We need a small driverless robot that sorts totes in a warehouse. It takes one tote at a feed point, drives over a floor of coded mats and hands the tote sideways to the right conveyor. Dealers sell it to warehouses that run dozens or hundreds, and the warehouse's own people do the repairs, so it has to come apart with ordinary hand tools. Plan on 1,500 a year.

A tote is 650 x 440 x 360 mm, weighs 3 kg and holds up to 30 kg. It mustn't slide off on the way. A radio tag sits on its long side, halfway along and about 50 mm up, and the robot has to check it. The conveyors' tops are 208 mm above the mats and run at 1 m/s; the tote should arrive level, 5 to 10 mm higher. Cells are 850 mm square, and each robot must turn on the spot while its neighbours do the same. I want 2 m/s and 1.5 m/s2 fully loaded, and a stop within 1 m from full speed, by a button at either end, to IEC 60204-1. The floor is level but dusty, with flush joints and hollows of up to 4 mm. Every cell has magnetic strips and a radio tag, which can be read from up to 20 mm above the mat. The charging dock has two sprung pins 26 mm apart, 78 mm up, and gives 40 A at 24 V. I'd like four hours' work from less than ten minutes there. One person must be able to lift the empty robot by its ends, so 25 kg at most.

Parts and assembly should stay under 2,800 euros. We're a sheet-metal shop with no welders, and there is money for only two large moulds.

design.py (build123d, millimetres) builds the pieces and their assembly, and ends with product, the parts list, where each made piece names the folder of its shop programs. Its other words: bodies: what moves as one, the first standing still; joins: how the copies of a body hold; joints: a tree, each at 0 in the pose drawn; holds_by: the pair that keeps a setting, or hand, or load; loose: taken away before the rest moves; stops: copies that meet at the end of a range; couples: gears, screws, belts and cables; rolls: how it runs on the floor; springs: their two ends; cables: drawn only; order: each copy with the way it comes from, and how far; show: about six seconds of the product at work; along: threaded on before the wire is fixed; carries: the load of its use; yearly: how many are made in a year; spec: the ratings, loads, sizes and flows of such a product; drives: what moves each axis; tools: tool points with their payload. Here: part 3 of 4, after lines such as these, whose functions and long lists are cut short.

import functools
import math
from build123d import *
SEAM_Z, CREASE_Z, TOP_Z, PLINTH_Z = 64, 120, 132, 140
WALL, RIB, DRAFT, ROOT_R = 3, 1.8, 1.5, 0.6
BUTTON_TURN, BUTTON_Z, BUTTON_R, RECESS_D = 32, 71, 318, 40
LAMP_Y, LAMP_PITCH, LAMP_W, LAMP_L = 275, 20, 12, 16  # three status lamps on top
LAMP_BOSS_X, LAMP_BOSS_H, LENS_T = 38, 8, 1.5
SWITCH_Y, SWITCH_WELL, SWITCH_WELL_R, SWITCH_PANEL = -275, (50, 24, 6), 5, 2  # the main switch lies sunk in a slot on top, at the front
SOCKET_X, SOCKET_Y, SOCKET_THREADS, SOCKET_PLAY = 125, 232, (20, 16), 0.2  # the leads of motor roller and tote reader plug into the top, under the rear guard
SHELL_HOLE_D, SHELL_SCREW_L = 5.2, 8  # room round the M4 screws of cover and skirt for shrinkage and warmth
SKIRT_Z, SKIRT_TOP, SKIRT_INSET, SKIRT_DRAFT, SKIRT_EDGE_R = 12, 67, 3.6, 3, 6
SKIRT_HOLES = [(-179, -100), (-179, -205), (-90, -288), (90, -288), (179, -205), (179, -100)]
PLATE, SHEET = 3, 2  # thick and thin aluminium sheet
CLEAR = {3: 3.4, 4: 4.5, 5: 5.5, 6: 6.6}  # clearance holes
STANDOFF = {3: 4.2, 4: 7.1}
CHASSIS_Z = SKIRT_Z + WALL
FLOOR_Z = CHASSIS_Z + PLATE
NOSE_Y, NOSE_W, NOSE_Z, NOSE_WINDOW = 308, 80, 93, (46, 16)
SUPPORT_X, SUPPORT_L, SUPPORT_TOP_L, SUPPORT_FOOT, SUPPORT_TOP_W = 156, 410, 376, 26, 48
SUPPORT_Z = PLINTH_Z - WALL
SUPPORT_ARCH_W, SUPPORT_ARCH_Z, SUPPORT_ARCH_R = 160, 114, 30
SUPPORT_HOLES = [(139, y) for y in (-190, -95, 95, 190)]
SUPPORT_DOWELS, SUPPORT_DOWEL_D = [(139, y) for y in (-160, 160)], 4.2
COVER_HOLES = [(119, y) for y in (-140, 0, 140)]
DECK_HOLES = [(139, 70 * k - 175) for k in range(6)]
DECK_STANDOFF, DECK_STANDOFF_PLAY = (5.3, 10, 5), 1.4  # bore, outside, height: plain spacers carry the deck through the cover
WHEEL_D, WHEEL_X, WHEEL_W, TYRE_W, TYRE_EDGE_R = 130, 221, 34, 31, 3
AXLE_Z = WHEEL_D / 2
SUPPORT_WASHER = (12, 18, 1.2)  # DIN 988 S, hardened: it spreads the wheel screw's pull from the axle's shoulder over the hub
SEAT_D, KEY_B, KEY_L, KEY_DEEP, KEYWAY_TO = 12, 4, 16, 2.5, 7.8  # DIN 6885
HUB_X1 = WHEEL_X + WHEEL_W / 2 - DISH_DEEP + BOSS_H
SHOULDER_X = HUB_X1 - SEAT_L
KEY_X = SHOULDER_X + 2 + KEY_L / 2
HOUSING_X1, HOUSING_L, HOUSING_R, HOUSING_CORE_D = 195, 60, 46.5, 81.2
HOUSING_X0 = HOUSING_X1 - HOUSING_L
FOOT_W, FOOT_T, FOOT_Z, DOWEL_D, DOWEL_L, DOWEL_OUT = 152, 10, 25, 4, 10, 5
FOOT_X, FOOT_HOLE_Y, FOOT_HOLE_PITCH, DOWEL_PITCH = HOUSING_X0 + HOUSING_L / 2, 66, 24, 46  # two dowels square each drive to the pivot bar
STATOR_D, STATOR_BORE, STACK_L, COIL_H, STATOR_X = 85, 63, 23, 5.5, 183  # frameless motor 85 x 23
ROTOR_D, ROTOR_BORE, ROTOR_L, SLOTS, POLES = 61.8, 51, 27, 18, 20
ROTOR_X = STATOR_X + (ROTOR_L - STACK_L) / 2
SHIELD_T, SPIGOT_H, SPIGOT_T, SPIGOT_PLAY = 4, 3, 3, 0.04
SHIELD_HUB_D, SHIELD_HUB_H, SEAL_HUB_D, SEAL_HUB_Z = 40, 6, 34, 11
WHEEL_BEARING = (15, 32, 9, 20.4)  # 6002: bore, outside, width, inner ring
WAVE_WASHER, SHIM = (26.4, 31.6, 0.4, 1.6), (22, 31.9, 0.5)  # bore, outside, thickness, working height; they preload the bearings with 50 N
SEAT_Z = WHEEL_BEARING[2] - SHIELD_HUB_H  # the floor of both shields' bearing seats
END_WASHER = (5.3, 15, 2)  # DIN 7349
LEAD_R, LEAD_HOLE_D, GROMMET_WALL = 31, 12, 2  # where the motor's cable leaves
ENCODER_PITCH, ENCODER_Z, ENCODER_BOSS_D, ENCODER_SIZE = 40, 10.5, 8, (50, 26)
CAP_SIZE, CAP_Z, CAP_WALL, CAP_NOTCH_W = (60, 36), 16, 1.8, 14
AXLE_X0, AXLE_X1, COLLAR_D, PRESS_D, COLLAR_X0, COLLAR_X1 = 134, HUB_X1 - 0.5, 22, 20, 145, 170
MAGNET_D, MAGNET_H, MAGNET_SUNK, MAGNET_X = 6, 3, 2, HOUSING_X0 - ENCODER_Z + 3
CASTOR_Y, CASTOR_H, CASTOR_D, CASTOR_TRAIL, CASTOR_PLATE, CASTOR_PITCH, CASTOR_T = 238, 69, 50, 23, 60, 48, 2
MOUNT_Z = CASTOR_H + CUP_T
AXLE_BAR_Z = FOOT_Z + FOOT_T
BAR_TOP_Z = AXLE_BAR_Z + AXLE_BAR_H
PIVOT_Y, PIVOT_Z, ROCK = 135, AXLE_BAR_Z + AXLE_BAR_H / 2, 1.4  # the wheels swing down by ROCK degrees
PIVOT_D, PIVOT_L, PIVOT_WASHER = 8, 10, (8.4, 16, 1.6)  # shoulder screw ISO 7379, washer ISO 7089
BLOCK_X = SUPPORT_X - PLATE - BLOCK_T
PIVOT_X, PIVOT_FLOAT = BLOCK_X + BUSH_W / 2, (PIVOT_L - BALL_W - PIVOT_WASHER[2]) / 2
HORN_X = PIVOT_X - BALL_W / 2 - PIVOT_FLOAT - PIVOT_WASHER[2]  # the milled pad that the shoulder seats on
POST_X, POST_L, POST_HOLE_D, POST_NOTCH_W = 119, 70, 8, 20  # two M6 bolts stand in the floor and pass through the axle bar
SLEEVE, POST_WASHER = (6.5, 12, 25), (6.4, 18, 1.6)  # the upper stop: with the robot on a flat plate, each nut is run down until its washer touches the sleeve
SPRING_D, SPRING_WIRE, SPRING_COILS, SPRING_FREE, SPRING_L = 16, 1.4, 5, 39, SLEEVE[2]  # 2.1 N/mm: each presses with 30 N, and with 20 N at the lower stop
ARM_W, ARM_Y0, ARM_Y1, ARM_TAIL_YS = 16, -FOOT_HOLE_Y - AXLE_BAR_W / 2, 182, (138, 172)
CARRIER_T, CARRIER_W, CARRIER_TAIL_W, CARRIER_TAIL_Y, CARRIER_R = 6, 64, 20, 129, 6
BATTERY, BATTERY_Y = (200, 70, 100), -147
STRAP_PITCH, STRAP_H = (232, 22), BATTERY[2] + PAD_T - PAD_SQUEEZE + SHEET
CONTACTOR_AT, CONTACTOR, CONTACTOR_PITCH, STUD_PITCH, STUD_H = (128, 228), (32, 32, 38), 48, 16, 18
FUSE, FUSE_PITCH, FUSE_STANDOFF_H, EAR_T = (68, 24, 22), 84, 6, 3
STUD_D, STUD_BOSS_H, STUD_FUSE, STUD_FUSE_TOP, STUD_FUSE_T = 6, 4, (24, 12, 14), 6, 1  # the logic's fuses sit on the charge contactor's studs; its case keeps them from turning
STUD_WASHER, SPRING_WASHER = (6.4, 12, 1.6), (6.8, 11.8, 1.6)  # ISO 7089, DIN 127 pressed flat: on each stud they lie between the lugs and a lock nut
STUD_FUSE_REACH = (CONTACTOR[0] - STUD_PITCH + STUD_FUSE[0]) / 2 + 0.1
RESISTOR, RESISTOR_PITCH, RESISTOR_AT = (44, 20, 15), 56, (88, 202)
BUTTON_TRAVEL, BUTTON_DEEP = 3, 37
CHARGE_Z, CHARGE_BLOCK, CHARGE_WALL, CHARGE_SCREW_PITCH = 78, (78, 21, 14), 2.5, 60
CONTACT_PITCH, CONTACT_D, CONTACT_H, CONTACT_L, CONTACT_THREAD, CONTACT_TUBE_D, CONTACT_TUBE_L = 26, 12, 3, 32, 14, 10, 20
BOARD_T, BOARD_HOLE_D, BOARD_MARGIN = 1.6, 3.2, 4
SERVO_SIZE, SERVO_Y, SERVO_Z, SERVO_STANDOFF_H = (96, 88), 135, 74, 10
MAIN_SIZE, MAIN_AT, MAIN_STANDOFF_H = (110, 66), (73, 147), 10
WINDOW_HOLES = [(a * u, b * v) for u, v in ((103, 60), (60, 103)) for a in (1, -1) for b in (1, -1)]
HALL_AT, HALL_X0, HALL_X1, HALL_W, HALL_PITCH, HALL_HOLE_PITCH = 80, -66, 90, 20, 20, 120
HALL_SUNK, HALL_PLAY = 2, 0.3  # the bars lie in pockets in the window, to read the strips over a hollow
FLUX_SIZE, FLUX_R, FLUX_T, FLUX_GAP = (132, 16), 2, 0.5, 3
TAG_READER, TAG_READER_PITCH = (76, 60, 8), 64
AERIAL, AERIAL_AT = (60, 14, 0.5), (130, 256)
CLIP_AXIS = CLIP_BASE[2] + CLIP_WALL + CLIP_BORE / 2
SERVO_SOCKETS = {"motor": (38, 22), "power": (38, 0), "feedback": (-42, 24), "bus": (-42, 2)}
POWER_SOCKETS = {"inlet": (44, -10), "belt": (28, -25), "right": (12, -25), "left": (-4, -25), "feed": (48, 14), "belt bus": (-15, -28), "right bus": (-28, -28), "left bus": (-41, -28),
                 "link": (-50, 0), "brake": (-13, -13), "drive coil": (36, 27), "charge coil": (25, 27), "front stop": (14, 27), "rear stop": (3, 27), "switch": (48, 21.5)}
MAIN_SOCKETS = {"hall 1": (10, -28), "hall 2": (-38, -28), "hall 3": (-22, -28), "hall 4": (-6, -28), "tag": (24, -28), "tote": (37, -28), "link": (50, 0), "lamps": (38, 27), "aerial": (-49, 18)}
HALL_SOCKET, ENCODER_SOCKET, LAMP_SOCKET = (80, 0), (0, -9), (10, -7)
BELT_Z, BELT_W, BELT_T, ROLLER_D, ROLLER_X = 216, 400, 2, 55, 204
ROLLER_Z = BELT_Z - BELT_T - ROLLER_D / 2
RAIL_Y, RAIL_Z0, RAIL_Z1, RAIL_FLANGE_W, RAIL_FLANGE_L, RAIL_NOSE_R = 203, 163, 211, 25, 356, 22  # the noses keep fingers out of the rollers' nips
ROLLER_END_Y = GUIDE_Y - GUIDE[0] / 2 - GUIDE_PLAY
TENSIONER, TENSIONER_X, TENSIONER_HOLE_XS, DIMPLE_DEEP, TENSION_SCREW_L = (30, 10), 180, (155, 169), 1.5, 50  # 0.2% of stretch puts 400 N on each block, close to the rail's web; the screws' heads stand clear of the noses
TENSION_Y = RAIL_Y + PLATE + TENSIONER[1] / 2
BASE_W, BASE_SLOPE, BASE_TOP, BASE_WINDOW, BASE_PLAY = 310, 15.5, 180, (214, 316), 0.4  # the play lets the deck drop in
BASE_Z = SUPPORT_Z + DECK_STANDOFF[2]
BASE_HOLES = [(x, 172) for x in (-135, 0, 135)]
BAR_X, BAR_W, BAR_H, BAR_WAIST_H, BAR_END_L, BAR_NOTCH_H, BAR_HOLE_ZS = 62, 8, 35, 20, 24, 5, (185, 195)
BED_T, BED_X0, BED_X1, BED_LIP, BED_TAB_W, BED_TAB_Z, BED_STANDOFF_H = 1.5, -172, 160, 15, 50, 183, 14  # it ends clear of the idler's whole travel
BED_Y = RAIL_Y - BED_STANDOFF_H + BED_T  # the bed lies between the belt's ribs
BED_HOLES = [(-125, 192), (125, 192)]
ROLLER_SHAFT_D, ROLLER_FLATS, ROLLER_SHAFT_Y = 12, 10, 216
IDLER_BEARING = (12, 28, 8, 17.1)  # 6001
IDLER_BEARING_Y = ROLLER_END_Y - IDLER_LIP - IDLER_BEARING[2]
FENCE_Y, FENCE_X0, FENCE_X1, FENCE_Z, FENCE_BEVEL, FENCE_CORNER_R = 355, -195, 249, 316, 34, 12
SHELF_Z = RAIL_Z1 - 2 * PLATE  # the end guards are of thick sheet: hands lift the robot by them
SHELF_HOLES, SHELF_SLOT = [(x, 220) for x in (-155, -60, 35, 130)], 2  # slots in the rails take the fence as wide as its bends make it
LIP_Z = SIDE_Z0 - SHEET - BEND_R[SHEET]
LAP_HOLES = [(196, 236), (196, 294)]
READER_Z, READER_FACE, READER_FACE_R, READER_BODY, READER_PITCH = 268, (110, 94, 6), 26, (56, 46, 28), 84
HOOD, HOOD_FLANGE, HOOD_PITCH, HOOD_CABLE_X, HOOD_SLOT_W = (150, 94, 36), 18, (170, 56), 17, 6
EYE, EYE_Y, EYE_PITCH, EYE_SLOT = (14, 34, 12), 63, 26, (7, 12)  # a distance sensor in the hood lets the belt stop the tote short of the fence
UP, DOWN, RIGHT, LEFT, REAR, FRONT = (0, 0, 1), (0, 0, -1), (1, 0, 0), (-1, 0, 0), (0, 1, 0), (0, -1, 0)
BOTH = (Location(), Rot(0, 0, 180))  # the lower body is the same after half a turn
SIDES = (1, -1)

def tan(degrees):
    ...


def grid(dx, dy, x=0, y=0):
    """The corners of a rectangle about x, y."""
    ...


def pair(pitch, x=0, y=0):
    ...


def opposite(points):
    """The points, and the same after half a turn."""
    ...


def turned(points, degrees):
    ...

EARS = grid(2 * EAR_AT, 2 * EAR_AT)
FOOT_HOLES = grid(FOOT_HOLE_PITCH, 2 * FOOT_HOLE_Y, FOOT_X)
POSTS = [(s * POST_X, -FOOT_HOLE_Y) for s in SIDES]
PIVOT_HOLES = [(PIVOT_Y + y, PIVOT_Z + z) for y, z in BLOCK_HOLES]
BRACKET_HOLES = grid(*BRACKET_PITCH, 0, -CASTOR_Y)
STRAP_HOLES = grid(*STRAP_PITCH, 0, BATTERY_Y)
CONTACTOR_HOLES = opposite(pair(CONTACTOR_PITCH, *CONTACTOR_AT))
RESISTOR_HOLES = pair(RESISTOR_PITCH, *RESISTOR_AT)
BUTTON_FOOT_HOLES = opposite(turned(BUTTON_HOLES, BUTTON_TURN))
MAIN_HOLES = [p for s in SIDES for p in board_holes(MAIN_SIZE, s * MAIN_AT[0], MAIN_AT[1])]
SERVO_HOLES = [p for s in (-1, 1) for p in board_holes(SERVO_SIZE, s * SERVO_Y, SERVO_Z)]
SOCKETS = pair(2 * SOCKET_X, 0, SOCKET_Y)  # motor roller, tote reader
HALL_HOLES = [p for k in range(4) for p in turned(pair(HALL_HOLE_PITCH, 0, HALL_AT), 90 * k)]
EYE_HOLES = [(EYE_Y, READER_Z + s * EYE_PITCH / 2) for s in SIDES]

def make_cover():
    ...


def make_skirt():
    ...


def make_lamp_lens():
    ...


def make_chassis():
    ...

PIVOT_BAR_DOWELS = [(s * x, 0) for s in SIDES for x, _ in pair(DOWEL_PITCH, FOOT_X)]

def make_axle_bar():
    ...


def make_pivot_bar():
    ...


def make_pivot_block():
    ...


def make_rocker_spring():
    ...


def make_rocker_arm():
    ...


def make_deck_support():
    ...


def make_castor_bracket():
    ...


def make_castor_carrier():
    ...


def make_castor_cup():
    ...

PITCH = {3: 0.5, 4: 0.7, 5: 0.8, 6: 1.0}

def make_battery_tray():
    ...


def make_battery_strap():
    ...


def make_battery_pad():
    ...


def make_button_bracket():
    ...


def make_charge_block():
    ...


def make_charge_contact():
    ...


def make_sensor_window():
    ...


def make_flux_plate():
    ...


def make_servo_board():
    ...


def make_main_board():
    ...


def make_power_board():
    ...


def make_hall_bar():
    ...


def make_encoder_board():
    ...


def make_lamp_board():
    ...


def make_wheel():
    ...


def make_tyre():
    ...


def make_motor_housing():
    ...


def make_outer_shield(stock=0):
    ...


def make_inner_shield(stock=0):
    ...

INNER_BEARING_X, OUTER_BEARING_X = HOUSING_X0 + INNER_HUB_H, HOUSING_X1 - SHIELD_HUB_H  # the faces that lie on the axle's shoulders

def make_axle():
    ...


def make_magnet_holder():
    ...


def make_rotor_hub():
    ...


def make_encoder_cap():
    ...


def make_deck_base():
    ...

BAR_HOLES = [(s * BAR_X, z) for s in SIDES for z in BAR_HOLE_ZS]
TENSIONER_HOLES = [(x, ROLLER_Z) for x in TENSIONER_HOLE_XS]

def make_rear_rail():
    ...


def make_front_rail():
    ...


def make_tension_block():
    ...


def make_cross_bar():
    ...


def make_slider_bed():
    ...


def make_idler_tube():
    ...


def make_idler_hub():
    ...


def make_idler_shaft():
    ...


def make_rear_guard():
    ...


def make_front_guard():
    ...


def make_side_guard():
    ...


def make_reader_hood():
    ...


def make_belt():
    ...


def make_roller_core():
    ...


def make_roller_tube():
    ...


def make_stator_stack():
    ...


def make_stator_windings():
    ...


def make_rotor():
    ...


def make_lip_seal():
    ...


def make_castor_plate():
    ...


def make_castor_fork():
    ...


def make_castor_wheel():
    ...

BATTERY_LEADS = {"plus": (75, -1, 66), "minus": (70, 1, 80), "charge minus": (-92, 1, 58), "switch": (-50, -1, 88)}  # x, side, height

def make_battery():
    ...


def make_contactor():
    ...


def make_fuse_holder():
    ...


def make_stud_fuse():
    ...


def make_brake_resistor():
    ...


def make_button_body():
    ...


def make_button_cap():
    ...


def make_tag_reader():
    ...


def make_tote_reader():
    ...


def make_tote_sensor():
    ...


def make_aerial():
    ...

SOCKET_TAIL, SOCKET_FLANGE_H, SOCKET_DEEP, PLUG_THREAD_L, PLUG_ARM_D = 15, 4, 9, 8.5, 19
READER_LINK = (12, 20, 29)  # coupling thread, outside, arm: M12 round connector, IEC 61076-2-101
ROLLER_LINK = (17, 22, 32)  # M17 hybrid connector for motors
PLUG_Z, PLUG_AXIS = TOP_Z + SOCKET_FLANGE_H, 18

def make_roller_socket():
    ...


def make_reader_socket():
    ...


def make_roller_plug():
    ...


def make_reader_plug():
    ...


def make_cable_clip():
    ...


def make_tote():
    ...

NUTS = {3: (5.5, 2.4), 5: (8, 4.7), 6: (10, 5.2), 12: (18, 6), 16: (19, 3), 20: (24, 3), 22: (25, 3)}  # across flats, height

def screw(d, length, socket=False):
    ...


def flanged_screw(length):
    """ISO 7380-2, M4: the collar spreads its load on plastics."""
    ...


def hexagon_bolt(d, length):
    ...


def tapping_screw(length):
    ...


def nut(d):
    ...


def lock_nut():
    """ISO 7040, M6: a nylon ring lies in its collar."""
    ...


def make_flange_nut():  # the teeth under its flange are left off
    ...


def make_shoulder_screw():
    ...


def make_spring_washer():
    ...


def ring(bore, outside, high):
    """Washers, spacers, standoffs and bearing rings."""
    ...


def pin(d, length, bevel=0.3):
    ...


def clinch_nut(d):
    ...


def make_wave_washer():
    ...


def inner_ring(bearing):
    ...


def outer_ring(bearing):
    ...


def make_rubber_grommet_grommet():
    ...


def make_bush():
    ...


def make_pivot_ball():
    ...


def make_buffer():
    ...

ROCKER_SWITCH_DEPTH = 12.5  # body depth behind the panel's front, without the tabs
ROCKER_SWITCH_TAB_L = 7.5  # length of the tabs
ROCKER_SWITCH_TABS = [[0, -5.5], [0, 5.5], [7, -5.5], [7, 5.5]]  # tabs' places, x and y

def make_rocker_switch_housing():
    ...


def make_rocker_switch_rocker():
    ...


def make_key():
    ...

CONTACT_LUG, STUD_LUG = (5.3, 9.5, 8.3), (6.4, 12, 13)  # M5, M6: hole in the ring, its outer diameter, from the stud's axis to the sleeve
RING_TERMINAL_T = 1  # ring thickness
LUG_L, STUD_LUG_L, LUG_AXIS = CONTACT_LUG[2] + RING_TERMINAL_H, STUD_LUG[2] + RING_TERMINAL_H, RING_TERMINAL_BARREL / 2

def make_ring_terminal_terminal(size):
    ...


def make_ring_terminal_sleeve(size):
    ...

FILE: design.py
# ================================================================ places
def seat(at, way, x=None):
    """A place whose z points along way: for a screw, the way that its head looks."""
    return Location(Plane(origin=at, x_dir=x, z_dir=way))


def level(points, z, way):
    return [seat((x, y, z), way, RIGHT) for x, y in points]


def on_ends(points, y, way=1):
    """Places (x, z) on the rear and on the front face at the distance y; way 1 looks outward."""
    return [seat((x, s * y, z), (0, s * way, 0), RIGHT) for s in SIDES for x, z in points]


def on_both(places):
    return [turn * place for turn in BOTH for place in places]


def on_axle(x, way=1, points=((0, 0),)):
    """Places on both wheel drives at the station x; way 1 looks outward."""
    return on_both([seat((x, 0, AXLE_Z), (way, 0, 0), (0, way, 0)) * Pos(u, v) for u, v in points])


def on_side(points, x, way):
    return [seat((x, y, z), way, REAR) for y, z in points]


def on_sides(points, x, way=1):
    """Places (y, z) on the right and on the left at the distance x; way 1 looks outward."""
    return [place for s in SIDES for place in on_side(points, s * x, (s * way, 0, 0))]


SERVO_X, MAIN_Z = SUPPORT_X - PLATE + SERVO_STANDOFF_H, CHASSIS_Z + MAIN_STANDOFF_H
SERVOS = on_both([seat((SERVO_X, -SERVO_Y, SERVO_Z), RIGHT, REAR)]) + [seat((SERVO_X, SERVO_Y, SERVO_Z), RIGHT, REAR)]  # right wheel, left wheel, belt, whose motor and supply plugs look to the rear
POWER_BOARD, MAIN_BOARD = (Pos(s * MAIN_AT[0], MAIN_AT[1], MAIN_Z) for s in SIDES)
HALL_Z = CHASSIS_Z - HALL_SUNK
HALL_BARS = [Rot(0, 0, 90 * k) * Pos(0, HALL_AT, HALL_Z) for k in range(4)]
FLUX_Z = HALL_Z + BOARD_T + FLUX_GAP
LAMP_Z = TOP_Z - WALL - LAMP_BOSS_H - BOARD_T
BATTERY_Z = FLOOR_Z + SHEET
CASTORS = [Pos(0, s * CASTOR_Y, CASTOR_H) * Rot(0, 0, -90) for s in (-1, 1)]  # front, rear; both trail
CUPS = level([(0, s * CASTOR_Y) for s in (-1, 1)], CASTOR_H, DOWN)
PIVOT_BLOCKS = [seat((s * BLOCK_X, PIVOT_Y, PIVOT_Z), (s, 0, 0), (0, s, 0)) for s in SIDES]
PIVOT_AXIS, POST_WASHER_Z = [(PIVOT_Y, PIVOT_Z)], BAR_TOP_Z + SPRING_L
BUFFERS = [(s * FOOT_X, -FOOT_HOLE_Y) for s in SIDES]
MAIN_SWITCH = seat((0, SWITCH_Y, TOP_Z - SWITCH_WELL[2]), UP, REAR)
STUDS = {(side, k): Pos(side * CONTACTOR_AT[0] + k * STUD_PITCH / 2, side * CONTACTOR_AT[1], FLOOR_Z + CONTACTOR[2] + STUD_BOSS_H) for side in SIDES for k in SIDES}  # side 1 is the charge contactor, -1 that of the drives
STUD_FUSES = [STUDS[1, k] * seat((0, 0, 0), UP, (k, 0, 0)) for k in SIDES]  # charge contact, battery
LUG_SEATS = {"contact": ((1, 1), STUD_FUSE_T, 110), "charge": ((1, -1), STUD_FUSE_T, 110), "fuse": ((-1, 1), 0, 0), "link": ((-1, 1), RING_TERMINAL_T, 90), "drives": ((-1, -1), 0, 90)}  # stud, height on it, heading
STUD_LUGS = {name: STUDS[stud] * Pos(0, 0, z) * Rot(0, 0, heading) for name, (stud, z, heading) in LUG_SEATS.items()}
STUD_STACKS = [place * Pos(0, 0, RING_TERMINAL_T + max(z for on, z, _ in LUG_SEATS.values() if on == stud)) for stud, place in STUDS.items()]  # the top of each stud's lugs
BUTTONS = on_both([Rot(0, 0, BUTTON_TURN) * seat((0, -BUTTON_R, BUTTON_Z), FRONT, RIGHT)])
CONTACTS = pair(CONTACT_PITCH, 0, CHARGE_Z)
CONTACT_Y = NOSE_Y + CHARGE_BLOCK[2]
SLEEVE_Y = CONTACT_Y - CONTACT_TUBE_L
LUG_Y = SLEEVE_Y - NUTS[5][1]  # each lug lies between two nuts, so that no plastic carries the contact's pressure
LUGS = [seat((x, LUG_Y, z), FRONT, (x, 0, 0)) for x, z in CONTACTS]
FUSE_Z = MOUNT_Z + FUSE_STANDOFF_H
BASE_TOP_Z, RAIL_OUT = BASE_Z + PLATE, RAIL_Y + PLATE
FENCE_IN = FENCE_X1 - SHEET
KEYS = on_both([seat((KEY_X, SEAT_D / 2 - KEY_DEEP, AXLE_Z), REAR, RIGHT)])
ROLLER = seat((-ROLLER_X, 0, ROLLER_Z), REAR, RIGHT)
IDLER = seat((ROLLER_X, 0, ROLLER_Z), REAR, RIGHT)
IDLER_AXIS = [(ROLLER_X, ROLLER_Z)]
TENSION_TIP_X = TENSIONER_X - DIMPLE_DEEP - (CLEAR[5] / 2 - 0.38 * 5) / tan(59)  # the screw's chamfered tip meets the dimple's cone
GROMMETS = on_axle(HOUSING_X0 - GROMMET_WALL, -1, [(0, LEAD_R)]) + level([(FENCE_X1 + HOOD_CABLE_X, 0)], READER_Z - HOOD[1] / 2, DOWN)
ROLLER_SOCKET, READER_SOCKET = (seat((x, y, TOP_Z), UP, (x, 0, 0)) for x, y in SOCKETS)  # the plugs' arms point outward
LIP_LEAD_X, HEAVY_XS, CLIP_YS = FENCE_X1 - 9, (-133, -144), (-86, 86)
HALL_LEAD_XS = [MAIN_SOCKETS[f"hall {k}"][0] - MAIN_AT[0] for k in (3, 4)]
CLIPS = (level([(LIP_LEAD_X, y) for y in (80, 215)], LIP_Z, DOWN) + level([(x, y) for x in HEAVY_XS for y in CLIP_YS], SUPPORT_Z - PLATE, DOWN)
         + level([(x, FOOT_HOLE_Y) for x in HALL_LEAD_XS], BAR_TOP_Z, UP))

# Fasteners: name: (what is bought, its shape, its places). The robot shakes, so its machine screws come with a nylon locking patch (DIN 267-28), and the roller's nuts and the pivot's shoulder screws get thread locker.
button_screw = lambda d, length: (f"ISO7380 M{d}x{length}", functools.partial(screw, d, length))
socket_screw = lambda d, length: (f"ISO4762 M{d}x{length}", functools.partial(screw, d, length, True))
tapping = lambda length: (f"TAPPING 2.9x{length}", functools.partial(tapping_screw, length))
shell_screw = lambda length: (f"flanged button head screw M4 x {length}, ISO 7380-2", functools.partial(flanged_screw, length))

clinch = lambda d: (f"CLINCH M{d}", functools.partial(clinch_nut, d))
standoff = lambda d, high: (f"STANDOFF M{d}x{high}", functools.partial(ring, d, STANDOFF[d], high))
plain_nut = lambda d, standard="ISO4032": (f"{standard} M{d}", functools.partial(nut, d))
FASTENERS = {
    "Skirt nut": (*clinch(4), level(opposite(SKIRT_HOLES), FLOOR_Z, UP)),
    "Window nut": (*clinch(3), level(WINDOW_HOLES, FLOOR_Z, UP)),
    "Floor nut": (*clinch(4), level(STRAP_HOLES + CONTACTOR_HOLES + RESISTOR_HOLES + BUTTON_FOOT_HOLES, CHASSIS_Z, DOWN)),
    "Bracket nut": (*clinch(5), level(BRACKET_HOLES, CHASSIS_Z, DOWN)),
    "Board standoff": (*standoff(3, MAIN_STANDOFF_H), level(MAIN_HOLES, CHASSIS_Z, UP)),
    "Window screw": (*button_screw(3, 8), level(WINDOW_HOLES, SKIRT_Z, DOWN)),
    "Hall screw": (*button_screw(3, 10), level(HALL_HOLES, SKIRT_Z, DOWN)),
    "Tag reader screw": (*button_screw(3, 16), level(pair(TAG_READER_PITCH), SKIRT_Z, DOWN)),
    "Sensor nut": (*plain_nut(3), level(HALL_HOLES, FLUX_Z + FLUX_T, UP) + level(pair(TAG_READER_PITCH), CHASSIS_Z + TAG_READER[2], UP)),
    "Charge block screw": (*tapping(13), [seat((x, NOSE_Y - PLATE, z), FRONT) for x, z in pair(CHARGE_SCREW_PITCH, 0, CHARGE_Z)]),
    "Contact nut": (*plain_nut(5), [seat((x, y, z), FRONT, RIGHT) for y in (SLEEVE_Y, LUG_Y - RING_TERMINAL_T) for x, z in CONTACTS]),
    "Castor nut": (*clinch(5), level(grid(CASTOR_PITCH, CASTOR_PITCH, 0, -CASTOR_Y), MOUNT_Z + PLATE, UP)),
    "Fuse standoff": (*standoff(4, FUSE_STANDOFF_H), level(pair(FUSE_PITCH, 0, -CASTOR_Y), MOUNT_Z, UP)),
    "Castor screw": (*button_screw(5, 10), level(opposite(grid(CASTOR_PITCH, CASTOR_PITCH, 0, -CASTOR_Y)), CASTOR_H - CASTOR_T, DOWN)),
    "Bracket screw": (*button_screw(5, 8), level(BRACKET_HOLES, FLOOR_Z + PLATE, UP)),
    "Fuse screw": (*button_screw(4, 8), level(pair(FUSE_PITCH, 0, -CASTOR_Y), FUSE_Z + EAR_T, UP)),
    "Arm screw": (*button_screw(6, 35), level([(0, s * FOOT_HOLE_Y) for s in SIDES], MOUNT_Z, UP)),
    "Carrier screw": (*button_screw(6, 20), level([(0, y) for y in ARM_TAIL_YS], MOUNT_Z + CARRIER_T, UP)),
    "Pivot block screw": (*button_screw(5, 12), on_sides(PIVOT_HOLES, SUPPORT_X)),
    "Pivot washer": ("ISO7089 M8", functools.partial(ring, *PIVOT_WASHER), on_sides(PIVOT_AXIS, HORN_X)),
    "Spring post": (f"ISO4017 M6x{POST_L}", functools.partial(hexagon_bolt, 6, POST_L), level(POSTS, CHASSIS_Z, DOWN)),
    "Post nut": ("serrated flange nut M6, class 8, zinc plated, DIN 6923", make_flange_nut, level(POSTS, FLOOR_Z, UP)),
    "Spring seat": ("large or penny washer ISO7093 M6, 18 x 1.6, zinc steel", functools.partial(ring, *POST_WASHER), level(POSTS, POST_WASHER_Z, UP)),
    "Spring nut": ("ISO7040 M6", lock_nut, level(POSTS, POST_WASHER_Z + POST_WASHER[2], UP)),
    "Button bracket screw": (*button_screw(4, 8), level(BUTTON_FOOT_HOLES, FLOOR_Z + PLATE, UP)),
    "Contactor screw": (*button_screw(4, 8), level(CONTACTOR_HOLES, FLOOR_Z + EAR_T, UP)),
    "Stud washer": ("ISO7089 M6", functools.partial(ring, *STUD_WASHER), STUD_STACKS),
    "Stud spring washer": ("spring lock washer M6, DIN 127 B, 6.1 x 11.8 x 1.6", make_spring_washer, [place * Pos(0, 0, STUD_WASHER[2]) for place in STUD_STACKS]),
    "Stud nut": ("ISO7040 M6", lock_nut, [place * Pos(0, 0, STUD_WASHER[2] + SPRING_WASHER[2]) for place in STUD_STACKS]),
    "Resistor screw": (*button_screw(4, 8), level(RESISTOR_HOLES, FLOOR_Z + EAR_T, UP)),
    "Strap screw": (*button_screw(4, 10), level(STRAP_HOLES, BATTERY_Z + SHEET, UP)),
    "Board screw": (*socket_screw(3, 6), level(MAIN_HOLES, MAIN_Z + BOARD_T, UP)),
    "Outer shield screw": (*button_screw(4, 16), on_axle(HOUSING_X1 + SHIELD_T, 1, EARS)),
    "Inner shield screw": (*socket_screw(4, 16), on_axle(HOUSING_X0 - SHIELD_T, -1, EARS)),
    "Encoder screw": (*button_screw(3, 12), on_axle(HOUSING_X0 - CAP_Z, -1, pair(ENCODER_PITCH))),
    "Motor screw": (*button_screw(6, 25), level(opposite(FOOT_HOLES), BAR_TOP_Z, UP)),
    "Wheel screw": (*button_screw(5, 12), on_axle(HUB_X1 + END_WASHER[2])),
    "Support nut": (*clinch(5), level(opposite(SUPPORT_HOLES), FLOOR_Z + PLATE, UP)),
    "Cover nut": (*clinch(4), level(opposite(COVER_HOLES), SUPPORT_Z - PLATE, DOWN)),
    "Deck nut": (*clinch(5), level(opposite(DECK_HOLES), SUPPORT_Z - PLATE, DOWN)),
    "Deck standoff": ("aluminium round spacer M5 x 5, plain, outside 10", functools.partial(ring, *DECK_STANDOFF), level(opposite(DECK_HOLES), SUPPORT_Z, UP)),
    "Servo standoff": (*standoff(3, SERVO_STANDOFF_H), on_both(on_side(SERVO_HOLES, SUPPORT_X - PLATE, RIGHT))[:12]),
    "Servo screw": (*socket_screw(3, 6), on_both(on_side(SERVO_HOLES, SERVO_X + BOARD_T, RIGHT))[:12]),
    "Support screw": (*button_screw(5, 8), level(opposite(SUPPORT_HOLES), CHASSIS_Z, DOWN)),
    "Skirt screw": (*shell_screw(SHELL_SCREW_L), level(opposite(SKIRT_HOLES), SKIRT_Z, DOWN)),
    "Lamp screw": (*tapping(9.5), level(pair(2 * LAMP_BOSS_X, 0, LAMP_Y), LAMP_Z, DOWN)),
    "Cover screw": (*shell_screw(SHELL_SCREW_L), level(opposite(COVER_HOLES), PLINTH_Z, UP)),
    "Deck screw": (*button_screw(5, 14), level(opposite(DECK_HOLES), BASE_TOP_Z, UP)),
    "Rail nut": (*clinch(5), on_ends(BASE_HOLES, RAIL_Y, -1)),
    "Tension block nut": (*clinch(4), on_ends(TENSIONER_HOLES, RAIL_Y, -1)),
    "Bed standoff": (*standoff(4, BED_STANDOFF_H), on_ends(BED_HOLES, BED_Y - BED_T)),
    "Bar screw": (*button_screw(4, 12), on_ends(BAR_HOLES, RAIL_OUT)),
    "Bed screw": (*button_screw(4, 12), on_ends(BED_HOLES, RAIL_OUT)),
    "Roller nut": (*plain_nut(12, "ISO4035"), on_ends([(-ROLLER_X, ROLLER_Z)], RAIL_OUT)),
    "Tension block screw": (*button_screw(4, 16), on_ends(TENSIONER_HOLES, RAIL_OUT + TENSIONER[1])),
    "Tension screw": (f"ISO4017 M5x{TENSION_SCREW_L}", functools.partial(hexagon_bolt, 5, TENSION_SCREW_L), on_side([(s * TENSION_Y, ROLLER_Z) for s in SIDES], TENSION_TIP_X + TENSION_SCREW_L, RIGHT)),
    "Rail screw": (*button_screw(5, 10), on_ends(BASE_HOLES, RAIL_OUT + BASE_PLAY + PLATE)),
    "Shelf nut": (*clinch(4), level([(x, s * y) for s in SIDES for x, y in SHELF_HOLES], SHELF_Z, DOWN)),
    "Shelf screw": (*button_screw(4, 8), level([(x, s * y) for s in SIDES for x, y in SHELF_HOLES], RAIL_Z1, UP)),
    "Lap nut": (*clinch(4), on_ends(LAP_HOLES, FENCE_Y - PLATE - SHEET, -1)),
    "Lap screw": (*button_screw(4, 8), on_ends(LAP_HOLES, FENCE_Y)),
    "Hood nut": (*clinch(4), on_side(grid(*HOOD_PITCH, 0, READER_Z), FENCE_IN, LEFT)),
    "Hood screw": (*button_screw(4, 6), on_side(grid(*HOOD_PITCH, 0, READER_Z), FENCE_X1 + SHEET, RIGHT)),
    "Tote reader screw": (*button_screw(4, 6), on_side(pair(READER_PITCH, 0, READER_Z), FENCE_X1, RIGHT)),
    "Tote sensor nut": (*clinch(3), on_side(EYE_HOLES, FENCE_IN, LEFT)),
    "Tote sensor screw": (*button_screw(3, 16), on_side(EYE_HOLES, FENCE_X1 + EYE[2], RIGHT)),
}


def fitted(name):
    _, shape, places = FASTENERS[name]
    return [place * shape() for place in places]


def placed(places, piece):
    return [place * piece for place in places]


if __name__ == "__main__":
    assembly = Compound(children=[
        Location() * make_chassis(),  # Chassis-1
        Location() * make_cover(),  # Cover-1
        *placed(BOTH, make_skirt()),  # Skirt
        *placed(BOTH, make_deck_support()),  # Deck support
        Pos(0, LAMP_Y, TOP_Z - WALL) * make_lamp_lens(),  # Lamp lens-1
        Pos(0, LAMP_Y, LAMP_Z) * make_lamp_board(),  # Lamp board-1
        Pos(*AERIAL_AT, TOP_Z - WALL) * make_aerial(),  # Aerial-1
        *placed(GROMMETS, make_rubber_grommet_grommet()),  # Grommet
        MAIN_SWITCH * make_rocker_switch_housing(),  # Main switch housing-1
        MAIN_SWITCH * make_rocker_switch_rocker(),  # Main switch rocker-1
        ROLLER_SOCKET * make_roller_socket(),  # Roller socket-1
        READER_SOCKET * make_reader_socket(),  # Reader socket-1
        ROLLER_SOCKET * seat((0, 0, -WALL), DOWN) * nut(SOCKET_THREADS[0]),  # Roller socket nut-1
        READER_SOCKET * seat((0, 0, -WALL), DOWN) * nut(SOCKET_THREADS[1]),  # Socket nut-1
        ROLLER_SOCKET * Pos(0, 0, SOCKET_FLANGE_H) * make_roller_plug(),  # Roller plug-1
        READER_SOCKET * Pos(0, 0, SOCKET_FLANGE_H) * make_reader_plug(),  # Reader plug-1
        *placed(CLIPS, make_cable_clip()),  # Cable clip

        *placed(on_axle(HOUSING_X0), make_motor_housing()),  # Motor housing
        Pos(0, -FOOT_HOLE_Y, AXLE_BAR_Z) * make_axle_bar(),  # Axle bar-1
        Pos(0, FOOT_HOLE_Y, AXLE_BAR_Z) * make_pivot_bar(),  # Pivot bar-1
        *placed(level([(x, FOOT_HOLE_Y) for x, _ in PIVOT_BAR_DOWELS], AXLE_BAR_Z + DOWEL_OUT, DOWN) + level(opposite(SUPPORT_DOWELS), CHASSIS_Z, UP), pin(DOWEL_D, DOWEL_L)),  # Dowel
        *placed(on_axle(HOUSING_X1), make_outer_shield()),  # Outer shield
        *placed(on_axle(HOUSING_X0, -1), make_inner_shield()),  # Inner shield
        *placed(on_axle(STATOR_X, -1), make_stator_stack()),  # Stator stack
        *placed(on_axle(STATOR_X, -1), make_stator_windings()),  # Stator windings
        *placed(on_axle(ROTOR_X, -1), make_rotor()),  # Rotor
        *placed(on_axle(ROTOR_X - ROTOR_L), make_rotor_hub()),  # Rotor hub
        *placed(on_axle(AXLE_X0), make_axle()),  # Axle
        *placed(on_axle(OUTER_BEARING_X) + on_axle(INNER_BEARING_X, -1), inner_ring(WHEEL_BEARING)),  # Wheel bearing inner
        *placed(on_axle(OUTER_BEARING_X) + on_axle(INNER_BEARING_X, -1), outer_ring(WHEEL_BEARING)),  # Wheel bearing outer
        *placed(on_axle(HOUSING_X1 + SEAL_HUB_Z, -1), make_lip_seal()),  # Lip seal
        *placed(on_axle(HOUSING_X0 - SEAT_Z), ring(*SHIM)),  # Bearing shim
        *placed(on_axle(HOUSING_X0 - SEAT_Z + SHIM[2]), make_wave_washer()),  # Wave washer
        *placed(on_axle(AXLE_X0, -1), make_magnet_holder()),  # Magnet holder
        *placed(on_axle(MAGNET_X), pin(MAGNET_D, MAGNET_H)),  # Encoder magnet
        *placed(on_axle(HOUSING_X0 - ENCODER_Z - BOARD_T), make_encoder_board()),  # Encoder board
        *placed(on_axle(HOUSING_X0, -1), make_encoder_cap()),  # Encoder cap
        *placed(on_axle(SHOULDER_X), ring(*SUPPORT_WASHER)),  # Support washer
        *placed(KEYS, make_key()),  # Wheel key
        *placed(on_axle(WHEEL_X), make_wheel()),  # Wheel
        *placed(on_axle(WHEEL_X), make_tyre()),  # Tyre
        *placed(on_axle(HUB_X1), ring(*END_WASHER)),  # Wheel washer

        Pos(0, -CASTOR_Y) * make_castor_bracket(),  # Castor bracket-1
        Pos(0, 0, BAR_TOP_Z) * make_rocker_arm(),  # Rocker arm-1
        Pos(0, CASTOR_Y, MOUNT_Z) * make_castor_carrier(),  # Castor carrier-1
        *placed(CUPS, make_castor_cup()),  # Castor cup
        *placed(CASTORS, make_castor_plate()),  # Castor plate
        *placed(CASTORS, make_castor_fork()),  # Castor fork
        *placed(CASTORS, make_castor_wheel()),  # Castor wheel
        *placed(PIVOT_BLOCKS, make_pivot_block()),  # Pivot block
        *placed(on_sides(PIVOT_AXIS, PIVOT_X), make_bush()),  # Pivot bush
        *placed(on_sides(PIVOT_AXIS, PIVOT_X), make_pivot_ball()),  # Pivot ball
        *placed(on_sides(PIVOT_AXIS, HORN_X), make_shoulder_screw()),  # Pivot pin
        *placed(level(POSTS, BAR_TOP_Z, UP), make_rocker_spring()),  # Rocker spring
        *placed(level(POSTS, BAR_TOP_Z, UP), ring(*SLEEVE)),  # Stop sleeve
        *placed(level(BUFFERS, FLOOR_Z, DOWN), make_buffer()),  # Rocker buffer

        Pos(0, 0, SKIRT_Z) * make_sensor_window(),  # Sensor window-1
        *placed(HALL_BARS, make_hall_bar()),  # Hall bar
        *placed(level(HALL_HOLES, HALL_Z + BOARD_T, UP), ring(3.2, 6, FLUX_GAP)),  # Flux spacer
        *placed([Pos(0, 0, FLUX_Z - HALL_Z) * bar for bar in HALL_BARS], make_flux_plate()),  # Flux plate
        Pos(0, 0, CHASSIS_Z) * make_tag_reader(),  # Tag reader-1
        Pos(0, BATTERY_Y, FLOOR_Z) * make_battery_tray(),  # Battery tray-1
        Pos(0, BATTERY_Y, BATTERY_Z) * make_battery(),  # Battery-1
        Pos(0, BATTERY_Y, BATTERY_Z) * make_battery_strap(),  # Battery strap-1
        Pos(0, BATTERY_Y, BATTERY_Z + STRAP_H - SHEET) * make_battery_pad(),  # Battery pad-1
        Pos(0, -CASTOR_Y, FUSE_Z) * make_fuse_holder(),  # Fuse holder-1
        *placed(on_both([Pos(*CONTACTOR_AT, FLOOR_Z)]), make_contactor()),  # Contactor
        *placed(STUD_FUSES, make_stud_fuse()),  # Stud fuse
        Pos(*RESISTOR_AT, FLOOR_Z) * make_brake_resistor(),  # Brake resistor-1
        POWER_BOARD * make_power_board(),  # Power board-1
        MAIN_BOARD * make_main_board(),  # Main board-1
        *placed(SERVOS, make_servo_board()),  # Servo board
        *placed(on_both([Rot(0, 0, BUTTON_TURN)]), make_button_bracket()),  # Button bracket
        *placed(BUTTONS, make_button_body()),  # Stop button body
        *placed(BUTTONS, make_button_cap()),  # Stop button cap
        *placed([place * Pos(0, 0, -PLATE - NUTS[22][1]) for place in BUTTONS], nut(22)),  # Stop button nut
        seat((0, NOSE_Y, CHARGE_Z), REAR, RIGHT) * make_charge_block(),  # Charge block-1
        *placed([seat((x, CONTACT_Y, z), REAR) for x, z in CONTACTS], make_charge_contact()),  # Charge contact
        *placed(LUGS, make_ring_terminal_terminal(CONTACT_LUG)),  # Ring lug
        *placed(LUGS, make_ring_terminal_sleeve(CONTACT_LUG)),  # Lug sleeve
        *placed(STUD_LUGS.values(), make_ring_terminal_terminal(STUD_LUG)),  # Stud lug
        *placed(STUD_LUGS.values(), make_ring_terminal_sleeve(STUD_LUG)),  # Stud lug sleeve

        Location() * make_deck_base(),  # Deck base-1
        Location() * make_rear_rail(),  # Rear rail-1
        Location() * make_front_rail(),  # Front rail-1
        *placed([Pos(s * BAR_X, 0) for s in SIDES], make_cross_bar()),  # Cross bar
        Location() * make_slider_bed(),  # Slider bed-1
        *placed([Pos(TENSIONER_X, s * TENSION_Y, ROLLER_Z) for s in SIDES], make_tension_block()),  # Tension block
        ROLLER * make_roller_core(),  # Roller motor-1
        ROLLER * make_roller_tube(),  # Drive roller-1
        IDLER * make_idler_shaft(),  # Idler shaft-1
        IDLER * make_idler_tube(),  # Idler tube-1
        *placed(on_ends(IDLER_AXIS, ROLLER_END_Y, -1), make_idler_hub()),  # Idler hub
        *placed(on_ends(IDLER_AXIS, IDLER_BEARING_Y), inner_ring(IDLER_BEARING)),  # Idler bearing inner
        *placed(on_ends(IDLER_AXIS, IDLER_BEARING_Y), outer_ring(IDLER_BEARING)),  # Idler bearing outer
        Pos(0, 0, ROLLER_Z) * make_belt(),  # Belt-1

        Location() * make_rear_guard(),  # Rear guard-1
        Location() * make_front_guard(),  # Front guard-1
        Location() * make_side_guard(),  # Side guard-1
        seat((FENCE_IN, 0, READER_Z), RIGHT, REAR) * make_tote_reader(),  # Tote reader-1
        seat((FENCE_X1, EYE_Y, READER_Z), RIGHT, REAR) * make_tote_sensor(),  # Tote sensor-1
        seat((FENCE_X1, 0, READER_Z), RIGHT, REAR) * make_reader_hood(),  # Reader hood-1
        Pos(0, 0, BELT_Z) * make_tote(),  # Tote-1

        *fitted("Skirt nut"),  # Skirt nut
        *fitted("Window nut"),  # Window nut
        *fitted("Floor nut"),  # Floor nut
        *fitted("Bracket nut"),  # Bracket nut
        *fitted("Board standoff"),  # Board standoff
        *fitted("Window screw"),  # Window screw
        *fitted("Hall screw"),  # Hall screw
        *fitted("Tag reader screw"),  # Tag reader screw
        *fitted("Sensor nut"),  # Sensor nut
        *fitted("Charge block screw"),  # Charge block screw
        *fitted("Contact nut"),  # Contact nut
        *fitted("Castor nut"),  # Castor nut
        *fitted("Fuse standoff"),  # Fuse standoff
        *fitted("Castor screw"),  # Castor screw
        *fitted("Bracket screw"),  # Bracket screw
        *fitted("Fuse screw"),  # Fuse screw
        *fitted("Arm screw"),  # Arm screw
        *fitted("Carrier screw"),  # Carrier screw
        *fitted("Pivot block screw"),  # Pivot block screw
        *fitted("Pivot washer"),  # Pivot washer
        *fitted("Spring post"),  # Spring post
        *fitted("Post nut"),  # Post nut
        *fitted("Spring seat"),  # Spring seat
        *fitted("Spring nut"),  # Spring nut
        *fitted("Button bracket screw"),  # Button bracket screw
        *fitted("Contactor screw"),  # Contactor screw
        *fitted("Stud washer"),  # Stud washer
        *fitted("Stud spring washer"),  # Stud spring washer
        *fitted("Stud nut"),  # Stud nut
        *fitted("Resistor screw"),  # Resistor screw
        *fitted("Strap screw"),  # Strap screw
        *fitted("Board screw"),  # Board screw
        *fitted("Outer shield screw"),  # Outer shield screw
        *fitted("Inner shield screw"),  # Inner shield screw
        *fitted("Encoder screw"),  # Encoder screw
        *fitted("Motor screw"),  # Motor screw
        *fitted("Wheel screw"),  # Wheel screw
        *fitted("Support nut"),  # Support nut
        *fitted("Cover nut"),  # Cover nut
        *fitted("Deck nut"),  # Deck nut
        *fitted("Deck standoff"),  # Deck standoff
        *fitted("Servo standoff"),  # Servo standoff
        *fitted("Servo screw"),  # Servo screw
        *fitted("Support screw"),  # Support screw
        *fitted("Skirt screw"),  # Skirt screw
        *fitted("Lamp screw"),  # Lamp screw
        *fitted("Cover screw"),  # Cover screw
        *fitted("Deck screw"),  # Deck screw
        *fitted("Rail nut"),  # Rail nut
        *fitted("Tension block nut"),  # Tension block nut
        *fitted("Bed standoff"),  # Bed standoff
        *fitted("Bar screw"),  # Bar screw
        *fitted("Bed screw"),  # Bed screw
        *fitted("Roller nut"),  # Roller nut
        *fitted("Tension block screw"),  # Tension block screw
        *fitted("Tension screw"),  # Tension screw
        *fitted("Rail screw"),  # Rail screw
        *fitted("Shelf nut"),  # Shelf nut
        *fitted("Shelf screw"),  # Shelf screw
        *fitted("Lap nut"),  # Lap nut
        *fitted("Lap screw"),  # Lap screw
        *fitted("Hood nut"),  # Hood nut
        *fitted("Hood screw"),  # Hood screw
        *fitted("Tote reader screw"),  # Tote reader screw
        *fitted("Tote sensor nut"),  # Tote sensor nut
        *fitted("Tote sensor screw"),  # Tote sensor screw
    ])


# ================================================================ harness
def lead(d, finish, *corners, riding=0):
    """A cable that runs straight from corner to corner, with a bend of 3.3 diameters' radius at each. Its first riding points move with the rocker."""
    points = [Vector(*c) for c in corners]
    ways = [(b - a).normalized() for a, b in zip(points, points[1:])]
    through = [(points[0], ways[0])]
    for corner, before, after in zip(points[1:], ways, ways[1:]):
        back = 3.3 * d * tan(before.get_angle(after) / 2)
        through += [(corner - before * back, before), (corner + after * back, after)]
    through.append((points[-1], ways[-1]))
    through = [p for p, q in zip(through, through[1:]) if (p[0] - q[0]).length > 1] + through[-1:]
    return {"d": d, "finish": finish, "through": [["rocker" if k < riding else "body", [round(v, 1) for v in at], [round(v, 3) for v in way]] for k, (at, way) in enumerate(through)]}


def plug(board, at, high=3):
    """Where a cable ends in the plug at this place of a board."""
    return tuple((board * Pos(*at, BOARD_T + high)).position)


def over(point, z):
    return (point[0], point[1], z)


def half_turned(corners):
    return [(-x, -y, z) for x, y, z in corners]


def battery_lead(name):
    x, side, z = BATTERY_LEADS[name]
    return (x, BATTERY_Y + side * (BATTERY[1] / 2 + 3), BATTERY_Z + z)


def from_lug(name, straight=24):
    """Out of a stud lug's sleeve, and straight on to the first corner."""
    return [tuple((STUD_LUGS[name] * Pos(STUD_LUG_L + x, 0, LUG_AXIS)).position) for x in (0, straight)]


def to_lug(name):
    return from_lug(name)[::-1]


HEAVY, MOTOR_LEAD, TWIN, HYBRID, MULTI, SIGNAL = 5.5, 5, 5, 7, 4, 3  # 6 mm2; 3 x 1.5 mm2; 2 x 1.5 mm2; 3 x 1.5 with 5 x 0.14 mm2; signal cables of two to eight cores
RED, BLACK, GREY = "red rubber", "black rubber", "grey rubber"

power = {name: plug(POWER_BOARD, at) for name, at in POWER_SOCKETS.items()}
main = {name: plug(MAIN_BOARD, at) for name, at in MAIN_SOCKETS.items()}
right, left, belt = ({name: plug(board, at) for name, at in SERVO_SOCKETS.items()} for board in SERVOS)
LEAD_Z, LOOP_X = AXLE_Z + LEAD_R, 188
LANE_Y, FEEDBACK_Z, TWIN_Z, BUS_Z = 52, 78, 87, 105  # the leads pass the arches one above the other, between the motor and the springs
BELT_LANE_X, BELT_LANE_Y = SUPPORT_X - 22, SUPPORT_L / 2 + 10  # the belt board's supply runs along the support and round its rear end
FUSE_IN, FUSE_OUT = ((s * FUSE[0] / 2, -CASTOR_Y, FUSE_Z + 13) for s in SIDES)
motor_lead = [(STATOR_X - STACK_L - COIL_H - 4, 0, LEAD_Z), (106, 0, LEAD_Z), (106, -LANE_Y, LEAD_Z), (right["motor"][0], -LANE_Y, LEAD_Z), right["motor"]]
ENCODER_X = HOUSING_X0 - ENCODER_Z + 2


def to_servo(name, board, x, z):
    """Out through the arch, along the servo board at the distance x, and level inward into its plug."""
    end = board[name]
    x, y = math.copysign(x, end[0]), math.copysign(LANE_Y, end[1])
    return [(x, y, z), (x, *end[1:]), end]


def to_supply(name, board):
    """From the power board through the arch into a servo board's supply plug."""
    start, end = power[name], board["power"]
    y = math.copysign(LANE_Y, end[1])
    return [start, over(start, TWIN_Z), (start[0], y, TWIN_Z), (end[0], y, TWIN_Z), (end[0], math.copysign(SUPPORT_ARCH_W / 2, y), end[2]), end]


def to_bus(name, board):
    start, onward = power[f"{name} bus"], to_servo("bus", board, LOOP_X - 4, BUS_Z)
    return [start, over(start, BUS_Z), (start[0], onward[0][1], BUS_Z), *onward]


encoder_lead = [(ENCODER_X, 0, AXLE_Z + ENCODER_SOCKET[1]), (ENCODER_X, 0, 30), (110, -26, 30), (110, -LANE_Y, FEEDBACK_Z), *to_servo("feedback", right, LOOP_X + 4, FEEDBACK_Z)]
belt_supply = [power["belt"], over(power["belt"], TWIN_Z), (BELT_LANE_X, power["belt"][1], TWIN_Z), *[(x, BELT_LANE_Y, belt["power"][2]) for x in (BELT_LANE_X, belt["power"][0])], belt["power"]]
stop_lead = [(*turned([(0, -r)], BUTTON_TURN)[0], BUTTON_Z) for r in (BUTTON_R - BUTTON_DEEP, 232)]
TAIL_Z, ARM_Z = TOP_Z - SOCKET_TAIL, PLUG_Z + PLUG_AXIS
HEAVY_Z, BAR_LEAD_Z, LIP_LEAD_Z, OVER_BAR_Z = SUPPORT_Z - PLATE - CLIP_AXIS, BAR_TOP_Z + CLIP_AXIS, LIP_Z - CLIP_AXIS, 63
EYE_X = FENCE_X1 + EYE[2] / 2
LOGIC_POLE, PACK_POLE = (tuple((MAIN_SWITCH * Pos(x / 2, y, -ROCKER_SWITCH_DEPTH - ROCKER_SWITCH_TAB_L)).position) for x, y in ROCKER_SWITCH_TABS[2:])  # between each pole's two tabs
hall = [plug(bar, HALL_SOCKET) for bar in HALL_BARS]


def to_socket(start, z, socket, *via):
    """Up from one plug, across at the height z, and down into another."""
    return [start, over(start, z), *[(x, y, z) for x, y in via], over(socket, z), socket]


def to_clip(k):
    """The end of the front or right Hall bar's lead: through its clip on the pivot bar, which moves under 2 mm, and into its plug."""
    end = main[f"hall {k}"]
    return [(end[0], -FOOT_HOLE_Y / 2, OVER_BAR_Z), (end[0], FOOT_HOLE_Y / 2, BAR_LEAD_Z), over(end, BAR_LEAD_Z), end]


def to_reader_plug(side, z):
    """From the height z down through the hood's grommet, along the side guard's lip and into the plug. Two leads go this way, one on each side of its middle."""
    off = side * SIGNAL / 2
    down, along = (FENCE_X1 + HOOD_CABLE_X - off / 2, off), LIP_LEAD_Z + off
    return [(*down, z), (*down, along), (LIP_LEAD_X, 45, along), (LIP_LEAD_X, 255, along), (185 - off, SOCKET_Y, ARM_Z + off), (SOCKET_X + READER_LINK[2], SOCKET_Y, ARM_Z + off)]


# Rails.  24 V battery (28 V at most), fused at 60 A. One pole of the main switch works the pack's own output switch, the other breaks the logic's supply:
#         off, both contactors are open and nothing runs, on the dock too.
#         The battery goes to the drive contactor, and to the charge contactor (40 A while docked; the contacts are dead otherwise).
#         24 V drive, 30 A peak: drive contactor -> power board -> a 15 A fuse for each servo board. The contactor closes only once 120 ohm have charged the bus to 93% of the battery's voltage.
#         Braking feeds the battery; if that is cut off, a chopper on the power board holds the bus at 30 V through the brake resistor (9 A).
#         24 V logic, 0.7 A, from a 3 A fuse on each stud of the charge contactor by a diode, so that the charger wakes a flat robot, and then through the main switch: the two coils,
#         and with CAN to the servo boards, which make their own 12 V and 3.3 V.
#         Stop line: logic -> both stop buttons -> the drive contactor's coil, the precharge, and by the bus leads each servo board. It is a stop of category 1, IEC 60204-1:
#         the servo boards brake at 2.5 m/s2, so that the laden robot stands after 0.8 s and 0.8 m. Whatever their firmware does, capacitors run down in about a second,
#         and then the gate drivers are off, the brake relays load the windings, and the contactor opens. A controller's reset drops its relay at once, which alone stops it in 1.8 m.
#         5 V, 3 A converter on the power board, 0.7 A drawn -> main board, both readers and the tote sensor. The main board's 3.3 V feeds the Hall bars and lamps.
# Wheel motors, 5.3 A rated and 13 A peak: servo boards 1 and 2, by a three-core lead; their encoders (angle by SPI, and counts) by an eight-core lead. Both leave the rocker in a free loop.
# Motor roller, 5.5 A rated and 10 A peak: servo board 3, through its 14 A plug on the cover, by a three-core lead; its Hall sensors by a five-core lead.
# Hall bars, tag reader, lamps, aerial, and tote reader and tote sensor, whose two leads share a five-pin plug on the cover: main board. Contactor coils, stop buttons and the main switch's second pole: power board. There is no fan, and no holding brake.
# The leads that end on the cover are long enough to lift it and unplug them.
# Each lead has a keyed plug at its board, and is drawn running straight into it
CABLES = [
    lead(HEAVY, RED, battery_lead("plus"), (BATTERY_LEADS["plus"][0], *FUSE_IN[1:]), FUSE_IN),
    lead(HEAVY, RED, FUSE_OUT, (-50, *FUSE_OUT[1:]), *to_lug("fuse")),
    lead(HEAVY, RED, *from_lug("link"), (HEAVY_XS[0], -112, HEAVY_Z), (HEAVY_XS[0], 100, HEAVY_Z), (-100, 198, 114), (60, 266, 98), *to_lug("charge")),
    lead(HEAVY, RED, *from_lug("drives"), (HEAVY_XS[1], -112, HEAVY_Z), (HEAVY_XS[1], 100, HEAVY_Z), (-122, power["inlet"][1], 110), over(power["inlet"], 110), power["inlet"]),
    lead(HEAVY, BLACK, battery_lead("minus"), (BATTERY_LEADS["minus"][0], 80, 100), (power["inlet"][0], power["inlet"][1] - 7, 112), (power["inlet"][0], power["inlet"][1] - 7, power["inlet"][2])),
    lead(HEAVY, BLACK, battery_lead("charge minus"), (BATTERY_LEADS["charge minus"][0], LUG_Y - LUG_AXIS, CHARGE_Z), (-CONTACT_PITCH / 2 - LUG_L, LUG_Y - LUG_AXIS, CHARGE_Z)),
    lead(HEAVY, RED, (CONTACT_PITCH / 2 + LUG_L, LUG_Y - LUG_AXIS, CHARGE_Z), (90, LUG_Y - LUG_AXIS, CHARGE_Z), *to_lug("contact")),
    lead(SIGNAL, BLACK, PACK_POLE, over(PACK_POLE, 90), (BATTERY_LEADS["switch"][0], SWITCH_Y, battery_lead("switch")[2]), battery_lead("switch")),
    lead(SIGNAL, BLACK, LOGIC_POLE, over(LOGIC_POLE, 90), (80, SWITCH_Y, 90), (118, -190, 80), (112, -100, 70), (98, -66, 70), (98, 60, 70), (107, 110, 70), (100, power["switch"][1], 70), over(power["switch"], 70), power["switch"]),
    *[lead(SIGNAL, RED, *to_socket(tuple((fuse * Pos(STUD_FUSE_REACH, 0, STUD_FUSE_TOP)).position), 86, (power["feed"][0] + 1.5 * k, *power["feed"][1:]))) for k, fuse in zip(SIDES, STUD_FUSES)],
    lead(TWIN, BLACK, *to_socket(power["brake"], 52, (RESISTOR_AT[0] - RESISTOR[0] / 3, RESISTOR_AT[1], FLOOR_Z + RESISTOR[2]))),
    lead(SIGNAL, BLACK, *to_socket((CONTACTOR_AT[0], CONTACTOR_AT[1] - 11, FLOOR_Z + CONTACTOR[2] + 6), 76, power["charge coil"])),
    lead(SIGNAL, BLACK, *to_socket((-CONTACTOR_AT[0], 11 - CONTACTOR_AT[1], FLOOR_Z + CONTACTOR[2] + 6), 101, power["drive coil"], (-113, -170), (-113, -110), (-100, -66), (-100, power["drive coil"][1]))),
    lead(SIGNAL, BLACK, *stop_lead, (112, -160, 64), (112, -100, 64), (93, -60, 64), (93, 140, 64), over(power["front stop"], 64), power["front stop"]),
    lead(SIGNAL, BLACK, *half_turned(stop_lead), (-104, 182, 88), over(power["rear stop"], 88), power["rear stop"]),
    lead(MOTOR_LEAD, BLACK, *motor_lead, riding=2),
    lead(MOTOR_LEAD, BLACK, *half_turned(motor_lead), riding=2),
    lead(SIGNAL, GREY, *encoder_lead, riding=3),
    lead(SIGNAL, GREY, *half_turned(encoder_lead), riding=3),
    lead(HYBRID, BLACK, (-ROLLER_X, ROLLER_SHAFT_Y - 4, ROLLER_Z), (-ROLLER_X, 252, ROLLER_Z), (-174, SOCKET_Y, ARM_Z), (-SOCKET_X - ROLLER_LINK[2], SOCKET_Y, ARM_Z)),
    lead(MOTOR_LEAD, BLACK, (3 - SOCKET_X, SOCKET_Y, TAIL_Z), *[(x, SOCKET_Y, belt["motor"][2]) for x in (3 - SOCKET_X, belt["motor"][0])], belt["motor"]),
    lead(SIGNAL, GREY, (-3 - SOCKET_X, SOCKET_Y, TAIL_Z), (-3 - SOCKET_X, SOCKET_Y, 94), (-70, 100, 94), (-30, LANE_Y, FEEDBACK_Z), *to_servo("feedback", belt, LOOP_X + 4, FEEDBACK_Z)),
    *[lead(TWIN, BLACK, *to_supply(name, board)) for name, board in (("right", right), ("left", left))],
    lead(TWIN, BLACK, *belt_supply),
    *[lead(SIGNAL, GREY, *to_bus(name, board)) for name, board in (("right", right), ("left", left), ("belt", belt))],
    lead(SIGNAL, GREY, *to_socket(power["link"], 41, main["link"])),
    lead(MULTI, GREY, *to_socket(hall[0], 44, main["hall 1"], (main["hall 1"][0], 90))),
    lead(MULTI, GREY, *to_socket(hall[1], 44, main["hall 2"])),
    lead(MULTI, GREY, hall[2], over(hall[2], OVER_BAR_Z), *to_clip(3)),
    lead(MULTI, GREY, hall[3], over(hall[3], OVER_BAR_Z), (-60, -94, OVER_BAR_Z), *to_clip(4)),
    lead(SIGNAL, GREY, *to_socket((-22, 20, CHASSIS_Z + TAG_READER[2]), 60, main["tag"])),
    lead(SIGNAL, BLACK, *to_reader_plug(-1, READER_Z - READER_BODY[1] / 2)),
    lead(SIGNAL, BLACK, (EYE_X, EYE_Y - EYE[0] / 2, READER_Z), (EYE_X, 40, READER_Z), (EYE_X + 7, 40, 236), *to_reader_plug(1, 236)),
    lead(SIGNAL, BLACK, (SOCKET_X, SOCKET_Y, TAIL_Z), (SOCKET_X, SOCKET_Y, 102), (80, 186, 117), (-20, 186, 117), over(main["tote"], 117), main["tote"]),
    lead(MULTI, GREY, plug(Pos(0, LAMP_Y, LAMP_Z), LAMP_SOCKET, 2), (LAMP_SOCKET[0], 225, LAMP_Z + BOARD_T + 2), (-80, 190, 124), (-80, 155, 122), (main["lamps"][0], main["lamps"][1] - 12, 122), over(main["lamps"], 80), main["lamps"]),
    lead(1.4, BLACK, (*AERIAL_AT, TOP_Z - WALL - AERIAL[2]), (*AERIAL_AT, 116), (90, 240, 112), (-50, 215, 88), (-100, 190, 62), over(main["aerial"], 62), main["aerial"]),
]


# ================================================================ product
def every(name):
    """All copies of a fastener."""
    return [f"{name}-{k + 1}" for k in range(len(FASTENERS[name][2]))]


def share(name, k, of=2):
    """The copies of a fastener that belong to the kth of two like groups, from 1."""
    copies = every(name)
    return copies[(k - 1) * len(copies) // of:k * len(copies) // of]


def some(name, *numbers):
    return [f"{name}-{k}" for k in numbers]


def pressed(copies, into):
    return [[copy, into, "press"] for copy in copies]


def put(copies, way=None, travel=30):
    step = {"put": [copies] if isinstance(copies, str) else copies}
    return step | {"from": list(way), "travel": travel} if way else step


def group(name, *steps):
    return {"group": name, "steps": list(steps)}


def made(material, finish, **more):
    return {"material": material, "finish": finish, **more}


def bought(name, material, finish, grams, **more):
    return {"bought": name, "material": material, "finish": finish, "grams": grams, **more}


def thread(d, start, end, male=False, pitch=None):
    return {"male": male, "d": d, "pitch": pitch or PITCH[d], "from": list(start), "to": list(end)}


AL_SHEET, AL_BAR, DIE_CAST = "aluminium 5052-H32", "aluminium 6061-T6", "aluminium A380"
YELLOW, BLACK_PAINT = "#f7c414 plastic", "black paint"
